Hand-over after the visit to the toy importer.

They want a small talking robot for a desk: white body, black headphones, dark face with two lit eyes that change between at least five colours. It talks over Wi-Fi, listens, and doubles as a Bluetooth speaker. The owner poses it by hand at the neck, shoulders, elbows, wrists, hips and knees. There are no motors and no handset.

What they need:
- 200,000 a year. This is a cheap product, and cost decides most arguments.
- Height at most 145 mm. Head and body at most 65 mm deep, arms aside, for the window box. Mass at most 130 g.
- It stands unaided on a flat desk in any arm pose. Every joint stays where it is put, even with the body leaned level over both legs.
- The head turns at least 40 degrees each way, elbows bend at least 90, hips swing at least 40 forward, and knees bend at least 40.
- A child will force it. A 25 N push on a hand, foot or ear, also against the end of a joint's travel, must break nothing.
- The toy standard EN 71-1 pull applies: 90 N for 10 s on anything that can be gripped, and nothing comes off.
- Two hours of use on a charge, and under two hours to recharge from any ordinary USB-C lead. The plug's grip may be as large as 12.35 x 6.5 mm.
- Dry indoor use.
- No screws showing on the front of the head or body.

The maker is a plastic toy moulder with a small electronics line. Its tool room builds plain two-plate moulds with at most three side slides. Everything is put together by hand at benches.

## Design

**One shell for head and body**

The electronics set the size. Two hours at a mean 0.25 A need 0.5 Ah. A round 18650 cell is 65 mm long and will not lie across a head that is 61 mm wide inside. A pouch cell of 37 x 25 x 6 mm does, and weighs 10.5 g. Add a 28 mm speaker and a main board of 46 x 48 mm, and the head is already 65 wide and 68 high.

A separate torso is the obvious figure. With the legs and waist reaching 54 mm and the headband ending at 130, the height limit leaves 15 mm for it. I would have to shrink the head, add two more mouldings and take the cell's leads through a neck. So one shell is both head and torso. It carries the arms and turns on a small waist with two legs.

From front to back the head holds the visor, eye board, cell, main board and speaker. Visor to back is 28.2 + 26.8 = 55 mm. The cell lies on a shelf between the shoulders, its middle about 72 mm above the desk, with the eye board 4 mm above it. The speaker clears the main board by 4 mm.

The microphone goes in the waist. In the head it would share a shell with the speaker. The price is a pair of 0.6 mm leads through the neck's 4.4 mm bore, so the neck needs stops to protect them. No other lead crosses a joint.

**Eleven joints that must stay put**

A tight plastic fit is the cheapest brake. But moulded sizes scatter by about 0.1 mm, and an interference of a few hundredths then runs from loose to jammed. A clamping screw at each joint can be adjusted, but it shows and works loose. I put an O-ring of 1.5 mm cord between two flat faces 1.17 mm apart. That squeezes it 22%, and 0.1 mm of scatter only moves this between 15 and 29%. Thirteen rings do all eleven joints, two at each knee.

My slip estimates, still to be tested, against the load:

- Hip: 80 mN m. The whole 115 g at the head's centre, 40.5 mm from the hips and leaned level, gives 0.115 x 9.81 x 40.5 = 46 mN m, or 23 a hip.
- Knee: 75 mN m. The same sum at 61 mm gives 69, or 34 a knee.
- Shoulder 28 and elbow 16 mN m. An arm of about 5 g acting 26 mm out gives 1.3.
- Wrist 20 and neck 45 mN m. Upright, the neck carries no turning load. Leaned level, the whole 115 g would have to sit 45 / (0.115 x 9.81) = 40 mm off its axis to slip it.

Pegs are laid sideways into half seats, which suits bench work. A ramp at each half seat, 0.5 deep over 1.4 mm, squeezes the ring as the peg goes in.

**A child's 25 N**

The knuckles are 41.7 mm from the shoulder collar. To the middle of the collar's wall the moment is 25 x 43.2 = 1,080 N mm. On a 6.5 mm peg with a 2 mm core that is 40 MPa. A sideways push on the foot acts 47.5 mm below the hip: 1,190 N mm on a 7 mm peg bored to 4.2, again 40 MPa. ABS is at its limit there, so the upper arm and hip peg are acetal, which also runs well against ABS shells. The wrist sees 25 x 14.6 = 365 N mm on 5.5 mm, 23 MPa, so the fist and its peg can be one ABS moulding.

The hip peg must also pass torque into the leg. The knee link, also acetal, ends in a 5 x 4 mm tenon pressed 0.08 mm tight into the peg's head, with a screw driven into it. The thigh is then a plain one-piece barrel that these two shut in. Halves would even out its wall, but put a seam and a screw on each thigh.

The elbow runs from 0 to 100 degrees. Bent, the link meets the edge of the forearm's notch. Straight, a heel of 5.3 mm radius on the upper arm butts on the end of the forearm's back wall. The neck stops at 45 degrees each way, where a sector on the waist's flange meets two walls in the front shell. The hips swing 82 forward, until the knee cap meets the head. The knees bend 45.

**Moulding and closing it**

At 200,000 a year every plastic piece is moulded. Blown shells would save a core, but could not carry the bosses, half seats and board posts. The shells are white ABS with a 2 mm wall, and ribs and cores have 0.7 degrees of draft. Head and waist split through their joint axes, and the forearms through the wrist's, so their half seats leave a straight-opening mould. The shins split across the knee's axis. Only the fists use all three slides.

The visor is smoked polycarbonate and the eye diffusers are milky polycarbonate. The button cap is soft TPE and the microphone's boot is silicone. The cell sits on die-cut foam tape. I buy the cell, speaker, microphone, switch, connectors, O-rings and eighteen tapping screws.

Two 10 mm screws hold the whole face. Each passes 1 mm of eye board and 5 mm of mask, then bites 4 mm into a post on the bezel, so bezel and mask clamp the shell's window between them. They are driven from inside, so neither shows. The shell screws enter from behind through deep wells. Ear cups and headband have tabs caught in the seam and need no screws.

The USB socket and the button each stand between two of the board's four screws. The shell's recess for the plug is 13.1 x 7.1 mm at its floor, so a 12.35 x 6.5 grip goes in. Four leads, for cell, speaker, microphone and eyes, have plugs that fit no other socket. Three lamp colours switched on and off give seven eye colours.

**On the bench**

Arms and legs are built first, each laid into one half and closed. Dowels are cemented in the forearms and the knee caps are cemented into the shins. The legs and microphone go into the waist front, and its rear half closes on them. The front shell takes the face, cell, ear cups, headband, waist and arms in turn. The rear shell carries speaker and board. The leads are plugged in with the shells side by side, then four screws close the head. The same four give access to the cell's plug and the boards. The forearms and shins do not reopen.

**Check against the brief**

- Height: met, 130 mm of 145. Depth: met, 55 mm of 65. Mass: an estimated 115 g of 130, to be weighed on first mouldings.
- Standing: to be tested. The soles reach 21 mm ahead of the hips and 13 behind. Two 5 g arms acting 26 mm out shift the balance by 10 x 26 / 115 = 2.3 mm. Where the rest balances has to be worked out.
- Holding a pose: to be tested. The estimated slip torques leave at least a factor of two at 22% squeeze, but less at 15% and as the rings relax, so both belong in the test.
- Travel: met, with neck 45 each way, elbow 100, hip 82 forward and knee 45, against 40, 90, 40 and 40. A full turn of the shoulder needs the elbow half open.
- 25 N: missed at the neck stop. With an arm straight out, the fist is 32.4 + 41.7 x cos 25° = 70 mm from the neck's axis. 25 N there puts 240 N on the stop, 55 MPa over its 4.4 mm², and ABS yields at about 45. Before release, the front shell's two walls and the waist's sector must meet over twice that area, for 240 / 8.8 = 27 MPa; the room for this beside the lower shell screws has to be worked out. The model still has the 4.4 mm² stop. The rest, ears included, is to be tested: I estimate a peak of 37 MPa in the ABS where the straight elbow stops. The acetal pegs' 40 MPa leaves out their 0.5 mm root radius, which raises it about 1.8 times to 72, over acetal's yield of about 65, so that radius must grow to 1 mm, for about 60, and the bores' chamfers with it.
- 90 N pull: to be tested. The sole's rib sees 90 / (12 x 1.95) = 3.8 MPa and the wrist flange 90 / (π x 5.5 x 1.3) = 4 MPa, so the seams and cement matter more.
- Run time: to be tested. 0.5 / 0.25 = 2 h on nominal capacity, with nothing spare, so an aged cell will fall short. The cell must hold more or the mean current must fall.
- Recharge: 0.5 Ah at 0.44 A is 1.1 h plus the taper, about 1.5 h. To be tested. A C-to-C lead also needs 5.1 kΩ from each CC contact to ground, to be checked on the circuit.
- USB-C plug: met. Eye colours: not shown. Three lamp colours allow seven for the five asked, but the lamps aren't in the model yet and their firmware has to be written. Dry indoor use: met; nothing is sealed.
- Wi-Fi talk, listening and Bluetooth sound: not shown. The radio module isn't in the model yet, and its firmware has to be written.
- No screws on the front of head and body: met. The elbow screws can show, depending on the pose.
- Cost: not costed. Parts, moulds and bench time have to be priced before tools are ordered.

Weak spots still open: the thigh's wall runs from about 1 to 3 mm, so it may sink and need more coring, and its gate leaves a mark on the inner side. Pulling the USB plug during a radio burst can switch the toy off when the cell is partly drained; the supply needs more capacitance or a faster changeover, still to be sized. Switching off and showing the charge in the eyes depend on firmware still to be written.

design.py (build123d, millimetres) builds the pieces and their assembly, and ends with product, the parts list, where each made piece names the folder of its shop programs. Part 1 of 2:

FILE: design.py
"""NG-F09 headphone robot: a talking desk toy with eleven joints that are posed by hand; a squeezed O-ring in each holds the pose."""

import functools
import math
from bisect import bisect
from itertools import accumulate

from build123d import *


# ---- General
DRAFT, BOSS_DRAFT = 0.7, 1  # ribs and cores; round bosses
CONE = 0.025  # slope of round faces that stand across a parting
PLAY, RUN = 0.1, 0.2  # clearance of moulded fits: on each side, and across
CORD, SQUEEZE = 1.5, 0.22  # the O-rings that brake the joints; 15 to 29% at 0.1 of scatter
RING_GAP = CORD * (1 - SQUEEZE)
RAMP, RAMP_L = 0.5, 1.4  # at each half seat's edge: it squeezes the ring at 20 degrees as the peg is laid in
ROOT, LEAD_IN, FLANGE = 0.5, 0.35, 1.3  # radius at a peg's root, chamfer of its bore, thickness of the flange behind its ring
SHELL_SCREW, SHELL_PILOT, SHELL_CLEAR, SHELL_RECESS = 2, 1.6, 2.2, 4.2
LIMB_SCREW, LIMB_PILOT, LIMB_CLEAR, LIMB_RECESS = 1.7, 1.35, 1.9, 3.6
SCREW_LENGTH, FACE_SCREW_LENGTH = 6, 10
SCREW_SEAT = 1.6  # plastic under a screw's head

# ---- Axes and pose
HEAD_Z, HIP_Z, KNEE_Z, LEG_X = 88, 47.5, 27, 20.5
SHOULDER_X, SHOULDER_Y, SHOULDER_DROP = 32.4, -20.9, 25  # the collar's face, from the head's centre; degrees below level
UPPER_ARM, FOREARM = 16, 12
NECK_SWING, KNEE_BEND, ELBOW_BEND = 45, 45, 100
HIP_FORWARD, HIP_BACK = 82, 103  # until the knee cap or the calf meets the head
LEFT_POSE, RIGHT_POSE = (8, 70, 225), (28, 100, -74)  # shoulder, elbow, wrist

# ---- Head: x to its left, y up, z forward. An outline is (half width, low, high, fullness below, fullness above, widest at)
HEAD_WALL = 2
EQUATOR = (32.5, -33.6, 34.4, 3, 2.6, 0)
FACE = (25.6, -22.4, 22.6, 3.7, 2.9, 0)
FACE_Z = 24.5
FRONT_PROFILE = [(0, 0), (6, 0.02), (12.5, 0.09), (17.5, 0.23), (21, 0.45), (23.2, 0.71), (FACE_Z, 0.97)]  # z, share of the way from equator to face
REAR_DEPTH, REAR_FULLNESS = 26.8, 2.6
LIP, LIP_HEIGHT = 0.9, 1.2
HEAD_SCREWS = [(x, y) for x in (-14, 14) for y in (24, -25.5)]
BOSS, TUBE, BOSS_Z = 4, 6.6, 12  # screw boss, the tube that meets it, and where they meet
COLLAR, COLLAR_BLEND = 12.6, 1.2
SHOULDER_PEG, SHOULDER_CORE, COLLAR_WALL = 6.5, 2, 3
SHOULDER_TAIL, TAIL_RIB, TAIL_BOX = 8.6, 1.6, 10.6  # the peg's end, from the collar's face; the rib that it runs in, and the width between that rib's webs
NECK, NECK_LENGTH, NECK_FLANGE, NECK_BORE = 9, 2.9, 12, 4.4
NECK_LAND, NECK_Y = 14, -33.7  # the flat thrust faces of head and waist, and their height
NECK_LUG, NECK_FLANGE_T = 8.5, 2.9  # radius of the stop sector, and thickness of the flange
RIB = 1.2

# ---- Face
BEZEL_BAND = [(FACE_Z, 0), (25.2, 0.2), (25.8, 0.9), (26.3, 2), (26.6, 3.4)]  # z, inset from the face's outline
BEZEL_BEAD = [(26, 2.7), (26.8, 2.9), (27.3, 3.2), (27.6, 3.7)]
BEZEL_OPENING = [(25.4, 5.8), (26.3, 5.6), (27, 5.1), (27.4, 4.6), (27.7, 4)]
VISOR_INSET, VISOR_TOP, VISOR_RADIUS = 5.9, 28.2, 110
WINDOW_INSET, VISOR_RIM, VISOR_WALL = 4.7, 1, 1.3
EYE_W, EYE_H, EYE_R, EYE_X = 10, 15, 3, 8.4
DIFFUSER_WALL, DIFFUSER_FACE, DIFFUSER_BRIM, LAMP_Y = 1, 1.2, 0.9, 3.5
FACE_POST_X, FACE_POST, FACE_POST_Z, MASK_BACK = 23, 4, 20.5, 15.5

# ---- Headphones
EAR_Y, EAR_RING, EAR_STEP, EAR_CAP, EAR_GROOVE = 3.8, 27.2, 22.4, 18, 11.4
EAR_RING_X, EAR_STEP_X, EAR_CAP_X, EAR_BACK_X = 34.7, 37.8, 42, 27  # from the head's centre
EAR_WALL, EAR_TAB, EAR_FLAT = 1.4, 6, 13
BAND_W = 7.5
BAND_PATH = [(0, 40.5), (11, 39.4), (20.2, 36.2), (27, 31), (31.1, 24.1), (32.8, 17.5), (33.2, 14.5)]  # half of its middle line
BAND_CROWN, BAND_END = 2.7, 2.3  # thickness
WEB_W, WEB_X, WEB_R = 4.4, 21.5, 2.4
WEB_ARCH = [(0, 38.2), (11, 37.1), (19.2, 34.2), (25, 29.8)]  # half of the lower edge of the rib under the band
BAND_TAB_AT, BAND_TAB_ANGLE, BAND_TAB, BAND_TAB_HEAD, BAND_TAB_W = (25.4, 25.8), 41, 5, 8, 3

# ---- Electrics
EYE_BOARD, EYE_BOARD_W, EYE_BOARD_H = 1, 52, 18
MAIN_BOARD, MAIN_W, MAIN_LOW, MAIN_HIGH, MAIN_Z = 1.6, 46, -21, 20, -9.9
MAIN_FOOT_W, MAIN_FOOT_HIGH = 40, -8.5  # narrower between the shoulders
ANTENNA_W, ANTENNA_HIGH, BOARD_CORNER = 20, 27, 1  # the tongue under the radio module's antenna
MAIN_SCREWS = [(s * x, y) for x, y in ((19.8, -4.5), (8.8, -17.5)) for s in (-1, 1)]  # the USB socket and the button each stand between two
MAIN_POSTS, MAIN_PEG = [(-17.5, 14), (17.5, 14)], 1.5
USB_AT, USB_HEIGHT = (0, -16.5), 7.5
USB_PEG_X, USB_PEG, USB_PEG_LONG, USB_PEG_HOLES = 3.75, 0.5, 0.9, (0.7, 1)  # a round and an oblong peg; the hole for the second takes in the whole slot of 1 x 0.58 in its land pattern
USB_MOUTH, USB_OPENING, USB_RELIEF, USB_RELIEF_R = (8.34, 2.56), (9.4, 3.6), (13.3, 7.3), 1  # USB Type-C receptacle, and room for the largest overmould, 12.35 x 6.5
BUTTON_AT, BUTTON, BUTTON_SUNK, BUTTON_GUIDE, BUTTON_KEY, BUTTON_TRAVEL = (15.2, -12.6), 6, 0.1, -20.3, 1.2, 0.25
SWITCH_W, SWITCH_BODY, SWITCH_HEIGHT, SWITCH_STEM = 6, 3.5, 9.5, 3.5
SPEAKER_Y, SPEAKER_Z, SPEAKER_SEAT = 5, -20.5, 28.3
SPEAKER_D, SPEAKER_H, SPEAKER_RIM, SPEAKER_GASKET, SPEAKER_TRAY, SPEAKER_FLOOR, SPEAKER_CUP = 28, 5, 2, 0.6, 2.6, 22, 13.5
GRILLE, GRILLE_SLOT, GRILLE_PITCH = 23, 1.6, 3.2
CELL_L, CELL_W, CELL_T, CELL_BOARD, CELL_Z = 37, 25, 6, 4, 7.5
SHELF_Y, SHELF_W, PAD_W, PAD_L, PAD_R, PAD_T = -20.2, 39, 28, 16, 1, 1
PH, ZH = (2, 3.9, 4.5, 6, 0.55), (1.5, 3, 3.5, 4.5, 0.45)  # JST PH and ZH headers: pitch, end walls, depth, height, offset from the pins
PLUG_GRIP = 0.06
CELL_SOCKET, EYE_SOCKET, MIC_SOCKET, SPEAKER_SOCKET = (-13.5, -0.5), (-13.5, 8.5), (13.5, 8.5), (13.5, 0.5)
MIC_D, MIC_H, BOOT, BOOT_L, BOOT_FRONT = 4, 1.5, 6, 2.8, 0.9

# ---- Waist: as the head, from the middle of the hip axis
WAIST_WALL, HIP_WALL = 1.6, 3.1
WAIST = [(0, 13.1, -9, 6.7, 2.7, 9, 0), (3.5, 12.8, -8.8, 6.6, 2.7, 9, 0), (6.3, 11.6, -8.1, 6.5, 2.7, 8, 0), (8, 9.6, -7.1, 6.35, 2.8, 6.5, 0), (8.9, 6.8, -5.9, 6, 3.2, 5, 0)]
HIP_BOSS, HIP_BOSS_X = 11, 13.9
MIC_PAD, MIC_PAD_R, MIC_PAD_Z, MIC_HOLE = (10.4, 10), 2.2, 9.7, 1.4
WAIST_SCREWS, WAIST_BOSS, WAIST_SPIGOT = [(-3.6, -3.6), (3.6, -3.6)], 3.7, 0.8  # the front half's bosses stand so deep in the rear half's tubes
WAIST_DOWELS, WAIST_DOWEL = [(-4.2, 3.7), (4.2, 3.7)], 1.6
HIP_PEG, HIP_WELL = 7, 4.1  # the well for its screw cores it out
HIP_FLANGE_X = HIP_BOSS_X - HIP_WALL - RING_GAP - FLANGE
HIP_HEAD, HIP_HEAD_LOW, HIP_HEAD_R = 6.6, 3.8, 4.3  # the peg's head in the thigh: width, depth under the hip's axis, reach from the leg's axis
HIP_COLLAR, HIP_COLLAR_X = 9.8, 17

# ---- Legs: from the floor under the leg, -y forward
THIGH = [(4.4, 31), (5.4, 34), (6.1, 38), (6.3, 41.5), (6.1, 46), (5.5, 49.1), (4.2, 51.3), (2.2, 52.4), (0, 52.6)]  # radius, height
THIGH_NOTCH_Z, THIGH_NOTCH_R = 42, 0.8
THIGH_CORE, KNEE_WELL = 6.8, 10
KNEE_LINK, KNEE_EYE, KNEE_PIN, KNEE_CHEEK, KNEE_LUG, KNEE_LUG_REACH = 5, 7.2, 4, 6.8, 3, 6
TENON, TENON_PRESS = 4, 0.08  # the knee link's end, tight in the hip peg's mortise
SHIN_WALL, SHIN_FLOOR, SHIN_DOWEL, SHIN_DOWEL_D = 1.8, 1.5, (-5.5, 11), 1.6
SHIN = [(4, 9.4, -9.3, 11.8, 2.3, 2.9, 2.5), (11, 10.4, -10.6, 13.2, 2.3, 2.9, 2.5), (17, 10.9, -11.3, 13.8, 2.3, 2.9, 2.5), (22, 10.5, -11.2, 13, 2.3, 2.9, 2), (27, 9.1, -10.4, 10.6, 2.4, 2.7, 1), (32.5, 6.9, -8.6, 6.8, 2.6, 2.6, -0.5)]
INSTEP = [(0, 8.8, -10.5, 10.5, 2.3, 2.3, 0), (5, 9.3, -11.4, 11.4, 2.3, 2.3, 0), (10, 9, -10.5, 10.5, 2.4, 2.4, 0), (14.5, 7.6, -7.6, 7.6, 2.4, 2.4, 0)]  # forward, from the sole's top
INSTEP_BLEND = 3
SHIN_TOP = [(16, 28.4), (-14, 32.2)]  # y, z
SHIN_SCREW = (1.8, 16.5)
SHIN_GROOVE, GROOVE_W, GROOVE_DEPTH = [(-5.2, 32.5), (-3.4, 25), (-0.5, 18.5), (3.8, 13.8)], 0.5, 0.25
CAP_LOW, CAP_HIGH, CAP_WIDE, CAP_NARROW, CAP_R, CAP_FRONT, CAP_BACK = 25.5, 36.3, 13.8, 8, 2.8, -12.7, -7.3
CAP_TAB_Z, CAP_TAB, CAP_NECK, CAP_HEAD, CAP_HEAD_T = 27.9, 4.2, 5.4, 8.2, 1.6
SOLE_H = 4.8
SOLE_WALL, SOLE_FLOOR = 2.6, 1.8
SOLE_FORE, SOLE_HEEL = (10.1, -21, 5, 2.6, 2.6, -7.5), (10.7, -5.5, 13, 2.4, 2.9, 4.5)
TOE_Y, TOE_W, TOE_H, TOE_L = -14, 7.5, 7.6, 5.6
SOLE_RIB, SOLE_RIB_L, SOLE_RIB_HEAD = 2.2, 12, 6

# ---- Arms: x along the link, z along the elbow's axis, -y the inside of the bend
ARM_COLLAR, ARM_COLLAR_L, ARM_BARREL, ARM_BARREL_X, ARM_BARREL_L = 10, 2.4, 9.4, 5.2, 10.4
ARM_LINK_W, ARM_LINK_T, CHEEK, CHEEK_Z = 7, 5, 10.8, 7.3
CHEEK_EDGE, CHEEK_BLEND, CUFF_EDGE = 0.8, 1.2, 1
FOREARM_WALL, ELBOW_PIN, ELBOW_BOSS = 1.4, 4, 6
HEEL_ANGLE, HEEL_ROOT = 110, 0.25  # the radial face that stops the straight elbow, from the forearm's axis, and the radius at its root
FOREARM_PROFILE = [(-1, 4.6), (1.5, 5.8), (4, 6.6), (7, 7.1), (9.8, 6.8), (11.8, 5.8)]  # x, radius
FOREARM_DOWELS, DOWEL, DOWEL_L = [(6, -4.6), (6, 4.6)], 1.8, 2.8  # cemented, they hold the halves shut at the wrist
WRIST_PEG, WRIST_CORE, WRIST_SHOULDER, WRIST_WALL = 5.5, 1.7, 7.8, 1.8
WRIST_TAIL, WRIST_TAIL_D = 7.4, 4.6  # the peg's end, from the forearm's face, and its journal in the cross rib
FIST_W = 11.6
PALM = [(0.25, 0), (0.35, 3.1), (3, 4.9), (7.5, 5.2), (12.9, 2.5), (12.8, 0.9), (10.5, -0.4), (5.4, -3.6), (4, -5), (0.35, -3.1)]  # x, z; +z is the back of the hand
FINGER = [(9, 2), (13.1, 1.2), (13.7, 0.4), (13.7, -0.6), (13.5, -4.3), (11.6, -6.5), (7.4, -6.8), (5.6, -4.4)]
FIST_HOLLOW = [(2.6, 1.4), (4, 3), (7.2, 3.2), (11.2, 1), (11.2, -3.4), (10.1, -4.5), (6.8, -4.6), (6.8, -8), (4.4, -8), (4.4, -3.4), (2.6, -1.8)]
THUMB = [(0.9, 0.6), (1, -2.8), (4, -7.4), (8, -10.8), (10, -10.4), (10.6, -8.2), (7.2, -5.2), (4.2, -0.4)]
THUMB_W = 2.8
FINGER_JOINTS, THUMB_JOINT, CREASE = [(13.5, -4.3), (11.6, -6.5)], (6.6, -7.2), 0.7
PLATE_LINES = [(12, -5, 5), (11, 2, 4.6), (10.1, 2, 3.8)]  # grooves in the back of the hand: x, from y, to y


# ---- Helpers
def oval(z, half, low, high, n_low, n_high, mid, count=40):
    """A closed outline at height z, even about x = 0. Fullness 2 is an ellipse, 3 is full, 6 is nearly square."""
    points = []
    for k in range(count):
        t = 2 * math.pi * (k + count // 8 + 0.5) / count
        c, s = math.cos(t), math.sin(t)
        n, reach = (n_high, high - mid) if s > 0 else (n_low, mid - low)
        r = (abs(c) ** n + abs(s) ** n) ** (-1 / n)
        points.append((half * r * c, mid + reach * r * s, z))
    return Face(Wire([Edge.make_spline(points, periodic=True, parameters=list(range(count + 1)))]))


def inset(outline, by):
    half, low, high, *rest = outline
    return (half - by, low + by, high - by, *rest)


def even(rows, count):
    """Rows at even steps, on curves that pass through the given ones without overshoot."""
    steps = [math.hypot(b[0] - a[0], max(abs(v - u) for u, v in zip(a[1:4], b[1:4]))) for a, b in zip(rows, rows[1:])]
    rates = [[(v - u) / h for u, v in zip(a, b)] for a, b, h in zip(rows, rows[1:], steps)]
    slopes = [rates[0], *([2 * p * q / (p + q) if p * q > 0 else 0 for p, q in zip(a, b)] for a, b in zip(rates, rates[1:])), rates[-1]]
    run, out = [0, *accumulate(steps)], []
    for i in range(count):
        s = run[-1] * i / (count - 1)
        k = min(bisect(run, s), len(steps)) - 1
        t, h = (s - run[k]) / steps[k], steps[k]
        out.append(tuple((1 + 2 * t) * (1 - t) ** 2 * a + t * (1 - t) ** 2 * h * p + t * t * (3 - 2 * t) * b + t * t * (t - 1) * h * q for a, b, p, q in zip(rows[k], rows[k + 1], slopes[k], slopes[k + 1])))
    return out


def thinned(rows, wall):
    """The rows of the room behind a wall."""
    near = [(rows[max(k - 1, 0)], rows[min(k + 1, len(rows) - 1)]) for k in range(len(rows))]
    return [(r[0], *(r[i] + way * wall * math.hypot(1, (b[i] - a[i]) / (b[0] - a[0])) for i, way in ((1, -1), (2, 1), (3, -1))), *r[4:]) for r, (a, b) in zip(rows, near)]


def skin(rows, plane=Plane.XY):
    """A smooth solid through rows of (z, outline)."""
    with BuildPart() as body:
        loft([plane * oval(*row) for row in rows])
    return body.part


def post(d, z0, z1, draft=BOSS_DRAFT):
    """A round post, d across at z0, that grows by its draft toward z1."""
    way = Plane((0, 0, z0), x_dir=(0, 1, 0), z_dir=(0, 0, z1 - z0))
    if not draft:
        return Solid.make_cylinder(d / 2, abs(z1 - z0), way)
    return Solid.make_cone(d / 2, d / 2 + abs(z1 - z0) * math.tan(math.radians(draft)), abs(z1 - z0), way)


def pilot(d, z0, z1):
    """The cored hole for a tapping screw, with its mouth at z0."""
    return post(d + 0.06, z0, z1, -DRAFT)


def dowel(d, length):
    """A pin with a lead-in, rooted above z = 0 and standing out below it."""
    return turned([(-length, 0), (-length, d / 2 - 0.3), (0.4 - length, d / 2), (1, d / 2), (1, 0)], STANDING)


def turned(points, plane=Plane.XY):
    """A profile of (along, radius), turned about the plane's x axis; a third number rounds that corner."""
    with BuildPart() as body:
        with BuildSketch(plane) as profile:
            Polygon(*[p[:2] for p in points], align=None)
            for along, radius, round_by in (p for p in points if p[2:]):
                fillet(profile.vertices().sort_by_distance((along, radius, 0))[0], round_by)
        revolve(axis=Axis(plane.origin, plane.x_dir))
    return body.part


def peg_profile(d, wall, collar, tail=0, tail_d=0):
    """A peg from its inner end out to the rim of its collar, which bears on the wall at x = 0. The ring lies between that wall and the flange."""
    r, ring, back = d / 2, -wall - RING_GAP, -wall - RING_GAP - FLANGE
    end = [(-tail - CONE * tail_d / 2, 0), (-tail, tail_d / 2 - 0.2), (0.2 - tail, tail_d / 2), (back - CONE * CORD, tail_d / 2, 0.3)] if tail else [(back, 0), (back, r - 1)]
    flange = [(back + 0.07 * (not tail), r + CORD), (ring - CONE * CORD / 2, r + CORD), (ring + CONE * CORD / 2, r, 0.3)]
    return [*end, *flange, (-CONE * ROOT, r, ROOT), (CONE * (collar / 2 - r - ROOT), collar / 2)]


def peg_seat(d, wall, plane, tail=0, tail_d=0):
    """What is cut from both halves for that peg: a chamfered bore, room for ring and flange, the tail's bore, and the ramps at the parting."""
    r, crown, gland, ring = (d + RUN) / 2, (d + CORD) / 2, d / 2 + CORD + 0.3, -wall - RING_GAP
    back = ring - FLANGE - 0.3
    bore = [(1, 0), (1, r + LEAD_IN), (0, r + LEAD_IN), (-LEAD_IN, r), (LEAD_IN - wall, r), (-wall - CONE * (r + LEAD_IN - crown), r + LEAD_IN), (-wall - CONE * (gland - crown), gland)]
    pocket = [(ring + 0.2, gland), (ring, gland - 0.2), (back + CONE * CORD, gland - 0.2)]
    end = [(back, (tail_d + RUN) / 2), (-tail - 0.5, (tail_d + RUN) / 2), (-tail - 0.6, 0)] if tail else [(back - CONE * crown, 0)]
    with BuildPart() as ramps:
        with BuildSketch(Plane(plane.origin, plane.x_dir, -plane.y_dir)):
            Polygon((RAMP - wall, 0), (-wall - RAMP / 2, 1.5 * RAMP_L), (-wall - RAMP / 2, -1.5 * RAMP_L), align=None)
        extrude(amount=gland, both=True)
        add(turned([(0, 0), (0, gland - 0.05), (ring, gland - 0.05), (ring, 0)], plane), mode=Mode.INTERSECT)
    return [turned(bore + pocket + end, plane), ramps.part]


def mirrored(part, plane):
    with BuildPart() as other:
        add(part)
        mirror(about=plane, mode=Mode.REPLACE)
    return other.part


LOW = (Align.CENTER, Align.CENTER, Align.MIN)
HIGH = (Align.CENTER, Align.CENTER, Align.MAX)
UPRIGHT = Plane((0, 0, 0), x_dir=(0, 1, 0), z_dir=(0, 0, 1))  # turned profiles about the y axis
STANDING = Plane((0, 0, 0), x_dir=(0, 0, 1), z_dir=(1, 1, 0))  # turned profiles about the z axis


def shoulder_plane(side):
    """On the collar's face: x runs out along the arm."""
    drop = math.radians(SHOULDER_DROP)
    return Plane((side * SHOULDER_X, SHOULDER_Y, 0), x_dir=(side * math.cos(drop), -math.sin(drop), 0), z_dir=(0, 0, 1))


def band_tab_place(side):
    return Location((side * BAND_TAB_AT[0], BAND_TAB_AT[1], 0), 90 - side * (90 - BAND_TAB_ANGLE))


# ---- Head shells
@functools.cache
def front_skin(wall=0):
    rows = [(z, *(a + (b - a) * share for a, b in zip(EQUATOR, FACE))) for z, share in FRONT_PROFILE]
    if not wall:
        return skin(even(rows, 14))
    rows = thinned(even([(-3, *inset(EQUATOR, -0.05)), *rows], 16), wall)
    end = FACE_Z - wall
    a, b = next((a, b) for a, b in zip(rows, rows[1:]) if b[0] > end)
    last = tuple(u + (v - u) * (end - a[0]) / (b[0] - a[0]) for u, v in zip(a, b))
    return skin(even([r for r in rows if r[0] < end - 0.8] + [last], 12))


@functools.cache
def rear_skin(wall=0):
    half, low, high, *rest = inset(EQUATOR, wall)
    rows = [(3, *inset(EQUATOR, wall - 0.06))] if wall else []
    for k in range(15):
        t = math.radians(86 * k / 14)
        r = (math.cos(t) ** REAR_FULLNESS + math.sin(t) ** REAR_FULLNESS) ** (-1 / REAR_FULLNESS)
        size = r * math.cos(t) * (1 - 0.015 * math.sin(t))
        rows.append((-(REAR_DEPTH - wall) * r * math.sin(t), half * size, low * size, high * size, *rest))
    return skin(rows[::-1])


def lip_plate(play):
    """The seam's lip and all within it; it stops short of ears, shoulders, neck and headband tabs."""
    with BuildPart() as plate:
        extrude(oval(-LIP_HEIGHT, *inset(EQUATOR, HEAD_WALL - LIP - play)), LIP_HEIGHT + 0.5, dir=(0, 0, 1))
        with Locations((-34, 0), (34, 0)):
            Box(2 * (34 - 21 - play), 80, 10, mode=Mode.SUBTRACT)
        with Locations((0, EQUATOR[1])):
            Box(2 * (10.5 - play), 14, 10, mode=Mode.SUBTRACT)
    return plate.part


def seam_openings():
    """What passes through the seam: ear cups, shoulder pegs, neck and the headband's tabs."""
    tools = peg_seat(NECK, NECK_LENGTH, Plane((0, NECK_Y, 0), x_dir=(0, -1, 0), z_dir=(0, 0, 1)))
    for side in (-1, 1):
        tools.append(Solid.make_cylinder(EAR_STEP / 2 + PLAY, 12, Plane((side * 24, EAR_Y, 0), x_dir=(0, 1, 0), z_dir=(side, 0, 0))))
        tools += peg_seat(SHOULDER_PEG, COLLAR_WALL, shoulder_plane(side), SHOULDER_TAIL, SHOULDER_PEG)
        tools.append(Solid.make_box(6, BAND_TAB + 2 * PLAY, BAND_TAB_W + RUN).moved(band_tab_place(side) * Pos(-4, -BAND_TAB / 2 - PLAY, -BAND_TAB_W / 2 - PLAY)))
    return tools


def collar(side):
    r, root = COLLAR / 2, SHOULDER_PEG / 2 + ROOT
    return turned([(CONE * root, 0), (-CONE * (r - root), r, 0.5), (-7, r + 0.2), (-7, 0)], shoulder_plane(side))


def shell_body(half, keep):
    """A shell's outside: the collars blend into it, and a flat land under it runs on the waist's."""
    with BuildPart() as body:
        add([collar(-1), collar(1), turned([(NECK_Y, 0), (NECK_Y, NECK_LAND / 2), (NECK_Y + 1.2, NECK_LAND / 2 + 1), (NECK_Y + 1.2, 0)], UPRIGHT)])
        split(bisect_by=Plane.XY, keep=keep)
        add(half)
        barrels = [edge for face in body.faces().filter_by(GeomType.CONE) if abs(face.center().X) > NECK_LAND for edge in face.edges()]
        fillet([edge for edge in body.faces().filter_by(GeomType.BSPLINE).edges() if edge in barrels], COLLAR_BLEND)
    return body.part


def seat_ribs(depth):
    """The pad under the neck's ring, and at each shoulder the rib for the peg's tail with its two webs."""
    with BuildPart() as ribs:
        with BuildSketch():
            with Locations((0, NECK_Y + NECK_LENGTH + 0.15)):
                Rectangle(2 * NECK, 2.5, align=(Align.CENTER, Align.MAX))
            with Locations(*[Location(shoulder_plane(side)) for side in (-1, 1)]):
                Rectangle(SHOULDER_TAIL, TAIL_BOX + 2 * RIB, align=(Align.MAX, Align.CENTER))
                Rectangle(SHOULDER_TAIL - TAIL_RIB, TAIL_BOX, align=(Align.MAX, Align.CENTER), mode=Mode.SUBTRACT)
        extrude(amount=depth, taper=-DRAFT)
    return ribs.solids()


def face_window(play=0):
    """The opening for the eye mask, with a notch for each of the bezel's posts."""
    with BuildPart() as window:
        extrude(oval(FACE_Z - HEAD_WALL - 0.5, *inset(FACE, WINDOW_INSET + play)), 4, dir=(0, 0, 1))
        with BuildSketch(Plane.XY.offset(FACE_Z - HEAD_WALL - 0.5)):
            SlotCenterToCenter(2 * FACE_POST_X, FACE_POST + 2 * RUN)
        extrude(amount=4)
    return window.part


@functools.cache
def make_front_shell():
    with BuildPart() as inside:
        with Locations(*HEAD_SCREWS):
            add(post(BOSS, BOSS_Z, FACE_Z))
        with BuildSketch():  # the cell's tray from one shoulder's rib to the other, and under it two walls whose ends stop the neck
            with Locations((0, SHELF_Y - RIB / 2)):
                Rectangle(SHELF_W + 8, RIB)
            with Locations(*[(s * (SHELF_W + RIB) / 2, SHELF_Y + 1) for s in (-1, 1)]):
                Rectangle(RIB, 3)
            with Locations(*[(s * (NECK_FLANGE / 2 + 1.3), SHELF_Y - 8) for s in (-1, 1)]):
                Rectangle(1.6, 15)
        extrude(amount=FACE_Z, taper=-DRAFT)
        add(seat_ribs(FACE_Z))
        add(front_skin(HEAD_WALL / 2), mode=Mode.INTERSECT)
        split(bisect_by=Plane.XY, keep=Keep.TOP)
    with BuildPart() as pilots:  # cored down to the wall
        with Locations(*HEAD_SCREWS):
            add(pilot(SHELL_PILOT, BOSS_Z, FACE_Z))
        add(front_skin(HEAD_WALL - 0.2), mode=Mode.INTERSECT)
    with BuildPart() as shell:
        add(shell_body(front_skin(), Keep.TOP))
        add(lip_plate(0))
        add(front_skin(HEAD_WALL), mode=Mode.SUBTRACT)
        add(inside.part)
        add([*seam_openings(), face_window(), *pilots.solids()], mode=Mode.SUBTRACT)
    return shell.part


def rear_recesses():
    """What is sunk into the rear shell from outside: four screw wells and the room for the USB plug."""
    with BuildPart() as recesses:
        with Locations(*HEAD_SCREWS):
            add(post(SHELL_RECESS, BOSS_Z - SCREW_SEAT, -REAR_DEPTH - 2))
        with BuildSketch(Plane.XY.offset(-REAR_DEPTH - 2)):
            with Locations(USB_AT):
                RectangleRounded(*USB_RELIEF, USB_RELIEF_R)
        extrude(amount=REAR_DEPTH + 2 + MAIN_Z - MAIN_BOARD - USB_HEIGHT, taper=DRAFT)
    return recesses.part


@functools.cache
def make_rear_shell():
    board_z, mouth_z = MAIN_Z - MAIN_BOARD, MAIN_Z - MAIN_BOARD - USB_HEIGHT
    with BuildPart() as inside:
        with Locations((0, SPEAKER_Y)):  # the speaker's ring
            add(post(SPEAKER_SEAT + 2 * RIB, SPEAKER_Z + 2, -REAR_DEPTH))
            add(post(SPEAKER_SEAT, SPEAKER_Z, SPEAKER_Z + 3), mode=Mode.SUBTRACT)
            add(post(SPEAKER_D - 2 * SPEAKER_RIM + 1, -REAR_DEPTH, SPEAKER_Z + 1), mode=Mode.SUBTRACT)
        with Locations(*MAIN_SCREWS):
            add(post(BOSS, board_z, -REAR_DEPTH))
        with Locations(*MAIN_POSTS):
            add([post(2 * MAIN_PEG, board_z, -REAR_DEPTH), post(MAIN_PEG, board_z - 1, MAIN_Z + 0.5, 0)])
        with BuildSketch(Plane.XY.offset(-REAR_DEPTH)):
            with Locations(USB_AT):
                RectangleRounded(USB_RELIEF[0] + 2.7, USB_RELIEF[1] + 2.7, USB_RELIEF_R + 1.3)
        extrude(amount=REAR_DEPTH + mouth_z + RIB, taper=DRAFT)
        with Locations(BUTTON_AT):
            add(post(BUTTON + 2.8, BUTTON_GUIDE, -REAR_DEPTH))
        with Locations(*HEAD_SCREWS):
            add(post(TUBE, BOSS_Z, -REAR_DEPTH))
        add(seat_ribs(-REAR_DEPTH))
        add(rear_skin(HEAD_WALL / 2).fuse(Solid.make_box(40, 60, BOSS_Z + 1, Plane((-20, -30, 0)))), mode=Mode.INTERSECT)
    with BuildPart() as pilots:  # cored down to the wall
        with Locations(*MAIN_SCREWS):
            add(pilot(SHELL_PILOT, board_z, -REAR_DEPTH))
        add(rear_skin(HEAD_WALL - 0.2), mode=Mode.INTERSECT)
    with BuildPart() as shell:
        add(shell_body(rear_skin(), Keep.BOTTOM))
        add(lip_plate(PLAY), mode=Mode.SUBTRACT)
        add(rear_skin(HEAD_WALL), mode=Mode.SUBTRACT)
        add(inside.part)
        add([*seam_openings(), rear_recesses(), *pilots.solids()], mode=Mode.SUBTRACT)
        with Locations(*HEAD_SCREWS):
            add(post(SHELL_CLEAR, 0, BOSS_Z + 1, 0), mode=Mode.SUBTRACT)
        with Locations(BUTTON_AT):
            add(post(BUTTON + 0.6, -REAR_DEPTH, board_z), mode=Mode.SUBTRACT)
            with Locations((-BUTTON / 2, 0, BUTTON_GUIDE)):  # the slot that clocks the cap
                Box(3.6, BUTTON_KEY + 0.4, 3.6, mode=Mode.SUBTRACT)
        with BuildSketch(Plane.XY.offset(SPEAKER_Z + 3)):
            with Locations(USB_AT):
                SlotOverall(*USB_OPENING)
            for k in range(-3, 4):  # the grille
                with Locations((0, SPEAKER_Y + k * GRILLE_PITCH)):
                    SlotOverall(2 * math.sqrt((GRILLE / 2) ** 2 - (k * GRILLE_PITCH) ** 2), GRILLE_SLOT)
        extrude(amount=-12, mode=Mode.SUBTRACT)
    return shell.part


# ---- Face
def face_rows(profile):
    return [(z, *inset(FACE, by)) for z, by in profile]


@functools.cache
def make_bezel():
    with BuildPart() as bezel:
        add(skin(face_rows(BEZEL_BAND)))
        add(skin(face_rows(BEZEL_BEAD)))
        add(skin(face_rows(BEZEL_OPENING)), mode=Mode.SUBTRACT)
        extrude(oval(FACE_Z - 1, *inset(FACE, WINDOW_INSET + 0.2)), 1 + VISOR_RIM, dir=(0, 0, 1), mode=Mode.SUBTRACT)  # the visor's rebate
        with Locations((-FACE_POST_X, 0), (FACE_POST_X, 0)):
            add(post(FACE_POST, FACE_POST_Z, FACE_Z + 0.3))
            add(post(SHELL_PILOT, FACE_POST_Z, FACE_Z + 0.6, 0), mode=Mode.SUBTRACT)
    return bezel.part


def visor_dome(wall):
    with BuildPart() as dome:
        with Locations(Location((0, 0, VISOR_TOP - VISOR_RADIUS), (0, 90, 0))):
            Sphere(VISOR_RADIUS - wall, rotation=(0, 0, 0))
        extrude(oval(FACE_Z - wall + 0.5, *inset(FACE, VISOR_INSET + wall)), 8, dir=(0, 0, 1), mode=Mode.INTERSECT)
    return dome.part


@functools.cache
def make_visor():
    with BuildPart() as visor:
        extrude(oval(FACE_Z, *inset(FACE, WINDOW_INSET + 0.3)), VISOR_RIM, dir=(0, 0, 1))
        add(visor_dome(0))
        add(visor_dome(VISOR_WALL), mode=Mode.SUBTRACT)
    return visor.part


EYES = [(-EYE_X, 0), (EYE_X, 0)]


def post_notches():
    """Room in the mask for the bezel's posts."""
    with BuildPart() as notches:
        with BuildSketch(Plane.XY.offset(FACE_POST_Z)):
            with Locations((-FACE_POST_X - 0.9, 0), (FACE_POST_X + 0.9, 0)):
                Rectangle(FACE_POST + 2, FACE_POST + 0.8)
        extrude(amount=5, taper=-DRAFT)
    return notches.solids()


@functools.cache
def make_eye_mask():
    back, brim = FACE_Z - HEAD_WALL, MASK_BACK + DIFFUSER_BRIM
    with BuildPart() as mask:
        extrude(oval(back - RIB, *inset(FACE, WINDOW_INSET - 1.1)), RIB, dir=(0, 0, 1))  # flange behind the shell's window
        extrude(oval(back - 0.5, *inset(FACE, WINDOW_INSET + PLAY)), HEAD_WALL + 0.5, dir=(0, 0, 1))
        extrude(oval(back - 2, *inset(FACE, WINDOW_INSET + 1.5)), 2 + HEAD_WALL - 1.4, dir=(0, 0, 1), mode=Mode.SUBTRACT)
        with BuildSketch(Plane.XY.offset(brim)):  # two wells whose ends hold the diffusers' brims on the board, and ribs out to the screws
            with Locations(*EYES):
                RectangleRounded(EYE_W + 2 * RIB, EYE_H + 2 * RIB, EYE_R + RIB)
        extrude(amount=FACE_Z - brim - 1, taper=-DRAFT)
        with BuildSketch(Plane.XY.offset(brim)):
            with Locations((-16.8, 0), (16.8, 0)):
                Rectangle(7.4, 1.4)
        extrude(amount=FACE_Z - brim - 1, taper=-DRAFT)
        with BuildSketch(Plane.XY.offset(MASK_BACK)):
            with Locations((-FACE_POST_X + 0.9, 0), (FACE_POST_X - 0.9, 0)):
                SlotCenterToCenter(1.8, FACE_POST + 0.4)
        extrude(amount=FACE_Z - MASK_BACK - 1, taper=-DRAFT)
        add(post_notches(), mode=Mode.SUBTRACT)
        with Locations((-FACE_POST_X, 0), (FACE_POST_X, 0)):
            add(post(SHELL_CLEAR, MASK_BACK, FACE_POST_Z, 0), mode=Mode.SUBTRACT)
        with BuildSketch(Plane.XY.offset(FACE_Z)):
            with Locations(*EYES):
                RectangleRounded(EYE_W + RUN, EYE_H + RUN, EYE_R + PLAY)
        extrude(amount=MASK_BACK - FACE_Z, taper=-DRAFT, mode=Mode.SUBTRACT)
    return mask.part


def diffuser_room(wall):
    """The eye's outline less a wall, from behind the diffuser's face to past its brim."""
    with BuildPart() as room:
        with BuildSketch(Plane.XY.offset(FACE_Z - MASK_BACK - DIFFUSER_FACE * wall / DIFFUSER_WALL)):
            RectangleRounded(EYE_W - 2 * wall, EYE_H - 2 * wall, EYE_R - wall)
        extrude(amount=MASK_BACK - FACE_Z, taper=-DRAFT)
    return room.part


@functools.cache
def make_eye_diffuser():
    """A milky cup over the lamps: its face is the eye, and its white walls turn their light back in. All but the face is"""
    with BuildPart() as diffuser:
        add(diffuser_room(0))
        with BuildSketch():
            RectangleRounded(EYE_W + 2 * DIFFUSER_WALL, EYE_H + 2 * DIFFUSER_WALL, EYE_R + DIFFUSER_WALL)
        extrude(amount=DIFFUSER_BRIM)
        add(diffuser_room(DIFFUSER_WALL), mode=Mode.SUBTRACT)
    return diffuser.part


# ---- Headphones
@functools.cache
def make_headband():
    curve = Edge.make_spline([(-x, y) for x, y in BAND_PATH[:0:-1]] + BAND_PATH)
    sections = []
    for k in range(21):
        at = curve.position_at(k / 20)
        thick = BAND_END + (BAND_CROWN - BAND_END) * math.sin(math.pi * k / 20)
        sections.append(Plane(at, x_dir=(0, 0, 1), z_dir=curve.tangent_at(k / 20)) * oval(0, BAND_W / 2, -thick / 2, thick / 2, 5, 5, 0, 24))
    with BuildSketch() as window:  # over the crown
        with BuildLine():
            arch = Spline(*[(-x, y) for x, y in WEB_ARCH[:0:-1]], *WEB_ARCH)
            Polyline(arch @ 1, (WEB_ARCH[-1][0], 0), (-WEB_ARCH[-1][0], 0), arch @ 0)
        make_face()
        Rectangle(2 * WEB_X, 100, mode=Mode.INTERSECT)
        fillet(window.vertices().sort_by(Axis.Y)[-2:], WEB_R)
    with BuildPart() as web:
        with BuildSketch(Plane.XY.offset(-WEB_W / 2)):
            with BuildLine():
                add(curve)
                Line(curve @ 0, curve @ 1)
            make_face()
            add(window.sketch, mode=Mode.SUBTRACT)
        extrude(amount=WEB_W)
        extrude(oval(-5, *inset(EQUATOR, -PLAY)), 10, dir=(0, 0, 1), mode=Mode.SUBTRACT)
    with BuildPart() as band:
        loft(sections)
        add(web.part)
        with Locations(band_tab_place(-1), band_tab_place(1)):  # tabs trapped in the seam
            with Locations((-0.8, 0)):
                Box(4, BAND_TAB, BAND_TAB_W)
            with Locations((-HEAD_WALL - 1.4, 0)):
                Box(1.5, BAND_TAB_HEAD, BAND_TAB_W)
        split(bisect_by=Plane((0, EAR_Y + EAR_FLAT + 0.05, 0), z_dir=(0, 1, 0)), keep=Keep.TOP)
    return band.part


def ear_profile():
    """(height, radius), from the cup's open back."""
    ring, step, cap = EAR_RING / 2, EAR_STEP / 2, EAR_CAP / 2
    outside = [(EAR_BACK_X, step - EAR_WALL), (EAR_BACK_X, ring), (EAR_RING_X - 0.6, ring), (EAR_RING_X - 0.15, ring - 0.25), (EAR_RING_X, ring - 0.7), (EAR_RING_X - 0.1, ring - 1.2), (EAR_RING_X - 0.7, ring - 1.5),
               (EAR_RING_X - 0.7, step), (EAR_STEP_X - 0.4, step - 0.1), (EAR_STEP_X, step - 0.5), (EAR_STEP_X, cap + 0.1), (EAR_CAP_X - 0.5, cap - 0.05), (EAR_CAP_X - 0.1, cap - 0.45), (EAR_CAP_X, 0)]
    inside = [(EAR_CAP_X - 1.6, 0), (EAR_CAP_X - 1.6, cap - EAR_WALL - 0.1), (EAR_STEP_X - EAR_WALL, cap - EAR_WALL), (EAR_STEP_X - EAR_WALL, step - EAR_WALL - 0.15)]
    return [(x - EAR_BACK_X, r) for x, r in outside + inside]


@functools.cache
def make_ear_cup():
    top = EAR_CAP_X - EAR_BACK_X
    seam = Plane((0, -EAR_Y, -EAR_BACK_X), x_dir=(0, 0, 1), z_dir=(-1, 0, 0))  # the head's equator, as the cup sees it
    with BuildPart() as groove:  # the shell's wall lies in it, and keys the cup
        loft([seam * oval(z, *inset(EQUATOR, -0.05 - abs(z) * 0.013)) for z in (-15, 0, 15)], ruled=True)
        with BuildPart(mode=Mode.PRIVATE) as tabs:
            extrude(seam * oval(-EAR_TAB / 2, *inset(EQUATOR, HEAD_WALL + 0.2)), EAR_TAB, dir=seam.z_dir)
        add(tabs.part, mode=Mode.SUBTRACT)
        add(post(EAR_STEP, -1, top, 0), mode=Mode.SUBTRACT)
    with BuildPart() as cup:
        add(turned(ear_profile(), STANDING))
        add(groove.part, mode=Mode.SUBTRACT)
        with Locations((0, EAR_FLAT + 1, 0)):  # the headband ends on this flat
            Box(12, 2, 30, mode=Mode.SUBTRACT)
        with BuildSketch(Plane.XY.offset(top - 0.45)):  # two arcs with barbed ends, and a dimple
            Circle(EAR_GROOVE / 2 + 0.3)
            Circle(EAR_GROOVE / 2 - 0.3, mode=Mode.SUBTRACT)
            with Locations((0.7, EAR_GROOVE / 2), (-0.7, -EAR_GROOVE / 2)):
                Rectangle(1.2, 2, mode=Mode.SUBTRACT)
            with Locations((-0.2, EAR_GROOVE / 2), (0.2, -EAR_GROOVE / 2)):
                Rectangle(0.7, 1.8)
            Circle(0.6)
        extrude(amount=1, mode=Mode.SUBTRACT)
    return cup.part


# ---- Waist
@functools.cache
def waist_skin(wall=0):
    if not wall:
        return skin(even(WAIST, 9))
    depth = WAIST[-1][0]
    return skin(even([(-1, *inset(WAIST[0][1:], wall - 0.02))] + [(z * (depth - wall) / depth, *inset(outline, wall)) for z, *outline in WAIST[1:]], 9))


WAIST_LAND = HEAD_Z - HIP_Z + NECK_Y
NECK_SEAT = WAIST_LAND + NECK_LENGTH + RING_GAP  # underside of the neck's flange, over the ring


def waist_openings():
    top = NECK_SEAT + NECK_FLANGE_T
    hips = [tool for side in (-1, 1) for tool in peg_seat(HIP_PEG, HIP_WALL, Plane((side * HIP_BOSS_X, 0, 0), x_dir=(side, 0, 0), z_dir=(0, 0, 1)))]
    return [*hips, turned([(3, 0), (3, NECK_BORE / 2), (top + 1, NECK_BORE / 2), (top + 1, 0)], UPRIGHT)]


def neck_stops():
    """Cut from the rear half's wide flange, they leave a sector whose ends stop the neck."""
    x, slope = NECK / 2 + 0.15, math.tan(math.radians(NECK_SWING))
    with BuildPart() as stops:
        with BuildSketch(Plane.XZ.offset(0.5 - NECK_SEAT)):
            Polygon((x - 0.1, -1), (NECK_LUG + 1, -1), (NECK_LUG + 1, (NECK_LUG + 1) * slope), (x, x * slope), align=None)
            mirror(about=Plane.YZ)
        extrude(amount=-NECK_FLANGE_T - 1)
    return stops.solids()


@functools.cache
def waist_half(front):
    """Half the neck's spigot and half of each hip's seat."""
    seat, r, flange, root = NECK_SEAT, HIP_BOSS / 2, NECK_FLANGE / 2 if front else NECK_LUG, HIP_PEG / 2 + ROOT
    with BuildPart() as room:  # it ends where the pegs' flanges run
        add(waist_skin(WAIST_WALL))
        with BuildSketch(Plane.XY.offset(-1)):
            Rectangle(2 * HIP_FLANGE_X + 0.1, 30)
        extrude(amount=10, taper=DRAFT, mode=Mode.INTERSECT)
    with BuildPart() as half:
        boss = [(HIP_BOSS_X + CONE * root, 0), (HIP_BOSS_X - CONE * (r - 0.5 - root), r - 0.5), (HIP_BOSS_X - 0.6, r), (9, r + 0.4)]
        add(turned(boss + [(-x, y) for x, y in boss[::-1]]))
        add(turned([(WAIST_LAND - 1.2, 0), (WAIST_LAND - 1.2, NECK_LAND / 2 + 0.3), (WAIST_LAND, NECK_LAND / 2), (WAIST_LAND, NECK / 2, ROOT), (seat - CONE * CORD / 2, NECK / 2), (seat + CONE * (flange - (NECK + CORD) / 2), flange),
                    (seat + NECK_FLANGE_T - 0.1, flange), (seat + NECK_FLANGE_T + 0.05, 0)], UPRIGHT))
        split(bisect_by=Plane.XY, keep=Keep.TOP)
        add(waist_skin())
        add(room.part, mode=Mode.SUBTRACT)
        add(waist_openings(), mode=Mode.SUBTRACT)
        with Locations(*WAIST_DOWELS):
            add(post(2 * WAIST_DOWEL + 0.2, 0, WAIST[-1][0] - WAIST_WALL + 0.2))
    return half.part


MIC_Z = WAIST[-1][0] - WAIST_WALL  # the wall that the microphone's boot lies against


@functools.cache
def make_waist_front():
    with BuildPart() as pad:
        with BuildSketch(Plane.XY.offset(WAIST[-1][0])):
            RectangleRounded(*MIC_PAD, MIC_PAD_R)
        extrude(amount=MIC_PAD_Z - WAIST[-1][0], taper=30)
        fillet(pad.edges().group_by(Axis.Z)[-1], 0.9)
    with BuildPart() as waist:
        add(waist_half(True))
        add(pad.part)
        add(post(BOOT + 2.2, MIC_Z - BOOT_L, MIC_Z + 0.5))
        with Locations(*WAIST_SCREWS):
            add([post(WAIST_BOSS, 0, MIC_Z + 0.1), dowel(WAIST_BOSS, WAIST_SPIGOT)])
            add(pilot(LIMB_PILOT, -WAIST_SPIGOT, 5), mode=Mode.SUBTRACT)
        with Locations(*WAIST_DOWELS):
            add(dowel(WAIST_DOWEL, 3))
        add(post(BOOT, MIC_Z - BOOT_L - 1, MIC_Z, 0), mode=Mode.SUBTRACT)
        add(post(MIC_HOLE, MIC_Z - 1, MIC_PAD_Z + 1, 0), mode=Mode.SUBTRACT)
    return waist.part


@functools.cache
def make_waist_rear():
    with BuildPart() as tubes:
        with Locations(*WAIST_SCREWS):
            add(post(LIMB_RECESS + 2.2, 0, 10))
        add(waist_skin(WAIST_WALL / 2), mode=Mode.INTERSECT)
    with BuildPart() as waist:
        add(waist_half(False))
        add(tubes.part)
        add(neck_stops(), mode=Mode.SUBTRACT)
        with Locations(*WAIST_SCREWS):
            add([post(LIMB_RECESS, WAIST_SPIGOT + SCREW_SEAT, 11), post(LIMB_CLEAR, -1, 4, 0), post(WAIST_BOSS + PLAY, -1, WAIST_SPIGOT, 0)], mode=Mode.SUBTRACT)
        with Locations(*WAIST_DOWELS):
            add(post(WAIST_DOWEL + PLAY, -1, 6.8, 0), mode=Mode.SUBTRACT)
    return waist.part


def make_microphone_boot():
    """The capsule is pushed in past the lip at the back, which then holds it against the front shoulder."""
    r, bore, shoulder = BOOT / 2 + 0.08, MIC_D / 2 - 0.12, BOOT_L - BOOT_FRONT
    lip, behind = MIC_D / 2 - 0.4, shoulder - MIC_H
    return turned([(0, lip + 0.15), (0, r), (BOOT_L - 0.3, r), (BOOT_L, r - 0.3), (BOOT_L, 0.9), (shoulder + 0.2, 0.9), (shoulder + 0.2, 1.4), (shoulder, 1.4), (shoulder, bore), (behind, bore), (behind, lip), (0.15, lip)], STANDING)


# ---- Legs
NOTCH_X = HIP_COLLAR_X - LEG_X  # the face of the thigh that the hip's collar lies on
HIP_SEAT = -KNEE_LINK / 2 - SCREW_SEAT  # under the hip screw's head, from the leg's axis


def hip_bore():
    return post(HIP_WELL, HIP_SEAT, -LEG_X - 8, DRAFT).fuse(post(SHELL_CLEAR - 0.1, 0.5 - KNEE_LINK / 2, HIP_SEAT - 1, 0)).rotate(Axis.Y, 90)


def hip_head(play=0):
    """The arched head that the hip peg has inside the thigh, about the hip's axis."""
    half, reach, low = HIP_HEAD / 2 + play, HIP_HEAD_R + play, HIP_HEAD_LOW + play
    with BuildPart() as room:
        add(turned([(-5, 0), (-5, reach - 0.1), (0, reach), (1.6, reach - 0.4), (3.6, reach - 1.6), (3.6, 0)], STANDING))
        Box(10, 10, 10, align=(Align.MAX, Align.CENTER, Align.CENTER))
    with BuildPart() as head:
        with BuildSketch(Plane.YZ.offset(NOTCH_X - 1)) as arch:
            with BuildLine():
                Polyline((-half, 0), (0.05 - half, -low), (half - 0.05, -low), (half, 0))
                ThreePointArc((half, 0), (0, half), (-half, 0))
            make_face()
            fillet(arch.vertices().group_by(Axis.Y)[0], 0.8)
        extrude(amount=10, taper=DRAFT)
        add(room.part, mode=Mode.INTERSECT)
    return head.part

def tenon(less=0):
    """The knee link's end, about the hip's axis."""
    with BuildPart() as end:
        with BuildSketch(Plane.YZ):
            with Locations((0, -HIP_HEAD_LOW / 2 - 1)):
                SlotCenterToCenter(HIP_HEAD_LOW + 2, TENON - less, rotation=90)
        extrude(amount=(KNEE_LINK - less) / 2, both=True)
    return end.part


@functools.cache
def make_hip_peg():
    """About the point where the hip's axis meets the leg's; the waist lies toward -x. The knee link's tenon stands tight in the head's mortise, which takes the hip's torque; the screw pins it there."""
    face, r, length = Plane((HIP_BOSS_X - LEG_X, 0, 0)), HIP_COLLAR / 2, HIP_COLLAR_X - HIP_BOSS_X
    with BuildPart() as peg:
        add(turned([*peg_profile(HIP_PEG, HIP_WALL, HIP_COLLAR - 0.6), (0.4, r), (length - 0.35, r), (length - 0.03, r - 0.3), (length, r - 1.3), (length, 0)], face))
        add(hip_head())
        add([tenon(TENON_PRESS), hip_bore()], mode=Mode.SUBTRACT)
    return peg.part


def thigh_body():
    with BuildPart() as body:
        with BuildSketch(Plane.XZ):
            with BuildLine():
                Spline(*THIGH, tangents=[(2, 5), (-1, 0)])
                Polyline(THIGH[-1], (0, THIGH[0][1]), THIGH[0])
            make_face()
        revolve(axis=Axis.Z)
    return body.part


def thigh_core():
    """From below up to the hip's socket, round like the thigh."""
    with BuildPart() as core:
        add(post(THIGH_CORE, THIGH[0][1], HIP_Z - HIP_HEAD_LOW + 0.5, -DRAFT))
        with Locations((-KNEE_LINK / 2 - PLAY, 0, THIGH_NOTCH_Z - 2)):
            Box(5, 10, 10, align=(Align.MAX, Align.CENTER, Align.MIN), mode=Mode.SUBTRACT)
    return core.part


def thigh_notch():
    """For the hip's collar, with the socket for the peg's head."""
    with BuildPart() as notch:
        with Locations((NOTCH_X, 0, THIGH_NOTCH_Z)):
            Box(30, 16, 14, align=(Align.MAX, Align.CENTER, Align.MIN))
        fillet(notch.edges().filter_by(Axis.Y).group_by(Axis.X)[-1].sort_by(Axis.Z)[0], THIGH_NOTCH_R)
        with Locations((0, 0, HIP_Z)):
            add(hip_head(PLAY))
    return notch.part


@functools.cache
def make_thigh():
    """The hip lies toward -x. Cored from below and from the hip, with a wall of 3 at most; the knee link and the hip peg, pinned together inside it, shut it in."""
    with BuildPart() as thigh:
        add(thigh_body())
        add([thigh_notch(), thigh_core()], mode=Mode.SUBTRACT)
    return thigh.part


@functools.cache
def make_knee_link():
    """The knee's axis is z; the tang points to +y, fills the thigh and ends in the tenon; the stop lug points to -y."""
    hip, low, r = HIP_Z - KNEE_Z, THIGH[0][1] - KNEE_Z, THIGH_CORE / 2 - PLAY
    shoulder = hip - HIP_HEAD_LOW
    top = r - (shoulder - low) * math.tan(math.radians(DRAFT))
    with BuildPart() as end:
        with Locations(Location(Plane((0, hip, 0), x_dir=(0, 0, 1), z_dir=(0, 1, 0)))):
            add(tenon())
        chamfer(end.edges().filter_by(GeomType.CIRCLE).group_by(Axis.Y)[-1], 0.3)
    with BuildPart() as link:
        add(turned([(low - 0.8, 0), (low - 0.8, r - 0.8), (low, r), (shoulder - 0.4, top), (shoulder, top - 0.4), (shoulder + 0.05, 0)], UPRIGHT))
        Box(10, 2 * hip, KNEE_LINK, mode=Mode.INTERSECT)
        with BuildSketch():
            Circle(KNEE_EYE / 2)
            with Locations((0, -KNEE_LUG_REACH / 2)):
                Rectangle(KNEE_LUG, KNEE_LUG_REACH)
            Rectangle(KNEE_LINK, low, align=(Align.CENTER, Align.MIN))
        extrude(amount=KNEE_LINK / 2, both=True)
        add(end.part)
        with BuildSketch():
            Circle((KNEE_PIN + RUN) / 2)
            with Locations((0, hip / 2)):
                SlotOverall(hip - 10, 1.6, rotation=90)
            with Locations((0, hip)):
                Circle(SHELL_PILOT / 2)
        extrude(amount=KNEE_LINK, both=True, mode=Mode.SUBTRACT)
    return link.part


def shin_side(wall):
    """The shin from the side: its flat bottom, slanted top and the face behind the toe. The room also steps round the knee cap's pocket."""
    floor = SOLE_H + SHIN_FLOOR * wall / SHIN_WALL
    (rear, rear_z), (front, front_z) = SHIN_TOP
    corners = [(front + wall, floor), (rear, floor), (rear, rear_z - wall), (front + wall, front_z - wall)]
    if wall:
        back = CAP_BACK + wall
        corners[3:] = [(back, front_z - wall + (rear_z - front_z) * (back - front) / (rear - front)), (back, CAP_LOW - wall), (front + wall, CAP_LOW - wall)]
    with BuildPart() as side:
        with BuildSketch(Plane.YZ.offset(-1 if wall else 0)):
            Polygon(*corners, align=None)
        extrude(amount=14, taper=DRAFT)
    return side.part


@functools.cache
def shin_skin(wall=0):
    """The half toward +x; a room reaches 1 past the parting."""
    with BuildPart() as body:
        add(skin(thinned(even(SHIN, 9), wall)))
        add(skin(thinned(even(INSTEP, 6), wall), Plane.XZ.shift_origin((0, 0, SOLE_H))))
        if not wall:
            calf, instep = body.faces().filter_by(GeomType.BSPLINE)
            fillet([edge for edge in calf.edges() if edge in instep.edges()], INSTEP_BLEND)
        add(shin_side(wall), mode=Mode.INTERSECT)
    return body.part


def cap_tab(play=0):
    """The T that runs up the knee cap's back to just under the shin's rim, with round roots."""
    neck, head, under, end = CAP_NECK / 2 + play, CAP_HEAD / 2 + play, -SHIN_WALL - PLAY + play, -SHIN_WALL - PLAY - CAP_HEAD_T - play
    side = [(neck, 1), (neck, under), (head, under), (head, end)]
    with BuildPart() as tab:
        with BuildSketch(Plane.XZ.offset(CAP_LOW - CAP_TAB_Z)) as section:
            Polygon(*side, *[(-x, z) for x, z in side[::-1]], align=None)
            fillet(section.vertices().group_by(Axis.Y)[1].filter_by(lambda corner: abs(corner.X) < head - 0.5), 0.4)
        extrude(amount=CAP_TAB / 2 + play, both=True)
    return tab.part


def shin_openings():
    """For the thigh, upright and swung back, the knee cap with its neck, and the sole's rib."""
    r = KNEE_WELL / 2
    with BuildPart() as well:
        with BuildSketch(Plane.XY.offset(KNEE_Z + 0.2)):
            with Locations((0, 0.4)):
                RectangleRounded(2 * r + 0.6, 2 * r + 0.4, r - 0.6)
        extrude(amount=7)
    low = THIGH[0][1] - KNEE_Z
    swung = turned([(low - 0.8, 0), (low - 0.8, r - 0.6), (low + 2, r + 0.4), (low + 6, r + 1.3), (low + 11, r + 1.7), (low + 11, 0)], STANDING).moved(Location((0, 0, KNEE_Z), (-KNEE_BEND, 0, 0)))
    slot = Solid.make_box(SOLE_RIB + RUN, SOLE_RIB_L + RUN, 4, Plane((-SOLE_RIB / 2 - PLAY, -SOLE_RIB_L / 2 - PLAY, SOLE_H - 1)))
    with BuildPart() as pocket:
        extrude(KNEE_CAP * knee_cap_outline(-PLAY), 6, dir=(0, -1, 0))
    return [well.part, swung, cap_tab(PLAY).moved(KNEE_CAP), slot, pocket.part.rotate(Axis((CAP_WIDE / 2, CAP_BACK, 0), (0, 0, 1)), -DRAFT)]


ACROSS = Plane.YZ  # the shin's parting: posts stand along x
KNEE_CAP = Pos(0, CAP_BACK, CAP_LOW) * Rot(90, 0, 0)


@functools.cache
def shin_half():
    with BuildPart() as groove:
        with BuildSketch(ACROSS.offset(3)):
            with BuildLine():
                a = Spline(*[(y - GROOVE_W / 2, z) for y, z in SHIN_GROOVE])
                b = Spline(*[(y + GROOVE_W * 0.7, z) for y, z in SHIN_GROOVE])
                Line(a @ 0, b @ 0)
                Line(a @ 1, b @ 1)
            make_face()
        extrude(amount=10)
        add(skin(thinned(even(SHIN, 9), GROOVE_DEPTH)), mode=Mode.SUBTRACT)
    with BuildPart() as knee:  # the cheek that a friction ring bears on, and a web from the wall to each stop of the bend
        with Locations(Location(ACROSS) * Pos(0, KNEE_Z)):
            add(post(KNEE_CHEEK, KNEE_LINK / 2 + RING_GAP, 10))
        for turn, side, length in ((0, 1, 13), (-KNEE_BEND, -1, 2.6)):
            with BuildSketch(ACROSS):
                with Locations(Location((0, KNEE_Z), turn)):
                    with Locations((side * (KNEE_LUG / 2 + 0.05 + length / 2), SHIN_WALL / 2 - KNEE_LUG_REACH + 0.1)):
                        Rectangle(length, SHIN_WALL)
            extrude(amount=11, taper=-DRAFT)
        with Locations(Location(ACROSS) * Pos(*SHIN_DOWEL)):
            add(post(3.8, 0, 11))
        add(shin_skin(SHIN_WALL / 4), mode=Mode.INTERSECT)
        add(cap_tab(PLAY).moved(KNEE_CAP), mode=Mode.SUBTRACT)
    with BuildPart() as half:
        add(shin_skin())
        add(shin_skin(SHIN_WALL), mode=Mode.SUBTRACT)
        add(groove.part, mode=Mode.SUBTRACT)
        add(shin_openings(), mode=Mode.SUBTRACT)
        add(knee.part)
    return half.part


@functools.cache
def make_left_outer_shin():
    with BuildPart() as shin:
        add(shin_half())
        with Locations(Location(ACROSS) * Pos(0, KNEE_Z)):  # the knee's pin
            add(post(KNEE_PIN + 0.08, KNEE_LINK / 2 + RING_GAP + 0.2, -KNEE_LINK / 2 - RING_GAP - 1.8, -DRAFT))
            add(post(1.4, 7, -7, DRAFT), mode=Mode.SUBTRACT)
        with Locations(Location(ACROSS) * Pos(*SHIN_SCREW)):
            add(post(BOSS, 0, 9.8))
            add(pilot(SHELL_PILOT, 0, 8), mode=Mode.SUBTRACT)
        with Locations(Location(ACROSS) * Pos(*SHIN_DOWEL)):
            add(post(SHIN_DOWEL_D, 1, -2, 0))
    return shin.part


@functools.cache
def make_right_inner_shin():
    with BuildPart() as shin:
        add(shin_half())
        with Locations(Location(ACROSS) * Pos(0, KNEE_Z)):
            add(post(KNEE_PIN + PLAY, KNEE_LINK / 2 + RING_GAP, 6.8, -DRAFT), mode=Mode.SUBTRACT)
        with Locations(Location(ACROSS) * Pos(*SHIN_SCREW)):
            add(post(TUBE, 0, 9.6))
            add([post(SHELL_RECESS, SCREW_SEAT, 12), post(SHELL_CLEAR, -1, 3, 0)], mode=Mode.SUBTRACT)
        with Locations(Location(ACROSS) * Pos(*SHIN_DOWEL)):
            add(post(SHIN_DOWEL_D + RUN, -1, 6, 0), mode=Mode.SUBTRACT)
    return shin.part


def make_right_outer_shin():
    return mirrored(make_left_outer_shin(), ACROSS)


def make_left_inner_shin():
    return mirrored(make_right_inner_shin(), ACROSS)


def knee_cap_outline(wall):
    with BuildSketch() as outline:
        Polygon((-CAP_WIDE / 2, 0), (CAP_WIDE / 2, 0), (CAP_NARROW / 2, CAP_HIGH - CAP_LOW), (-CAP_NARROW / 2, CAP_HIGH - CAP_LOW), align=None)
        fillet(outline.vertices(), CAP_R)
        if wall:
            offset(amount=-wall)
    return outline.sketch


def cap_core():
    """Cored through the tab's middle."""
    with BuildPart() as core:
        with BuildSketch(Plane.XY.offset(-5)):
            with Locations((0, CAP_TAB_Z - CAP_LOW - 0.1)):
                RectangleRounded(3.2, 2, 0.8)
        extrude(amount=5 + CAP_BACK - CAP_FRONT - 2, taper=DRAFT)
    return core.part
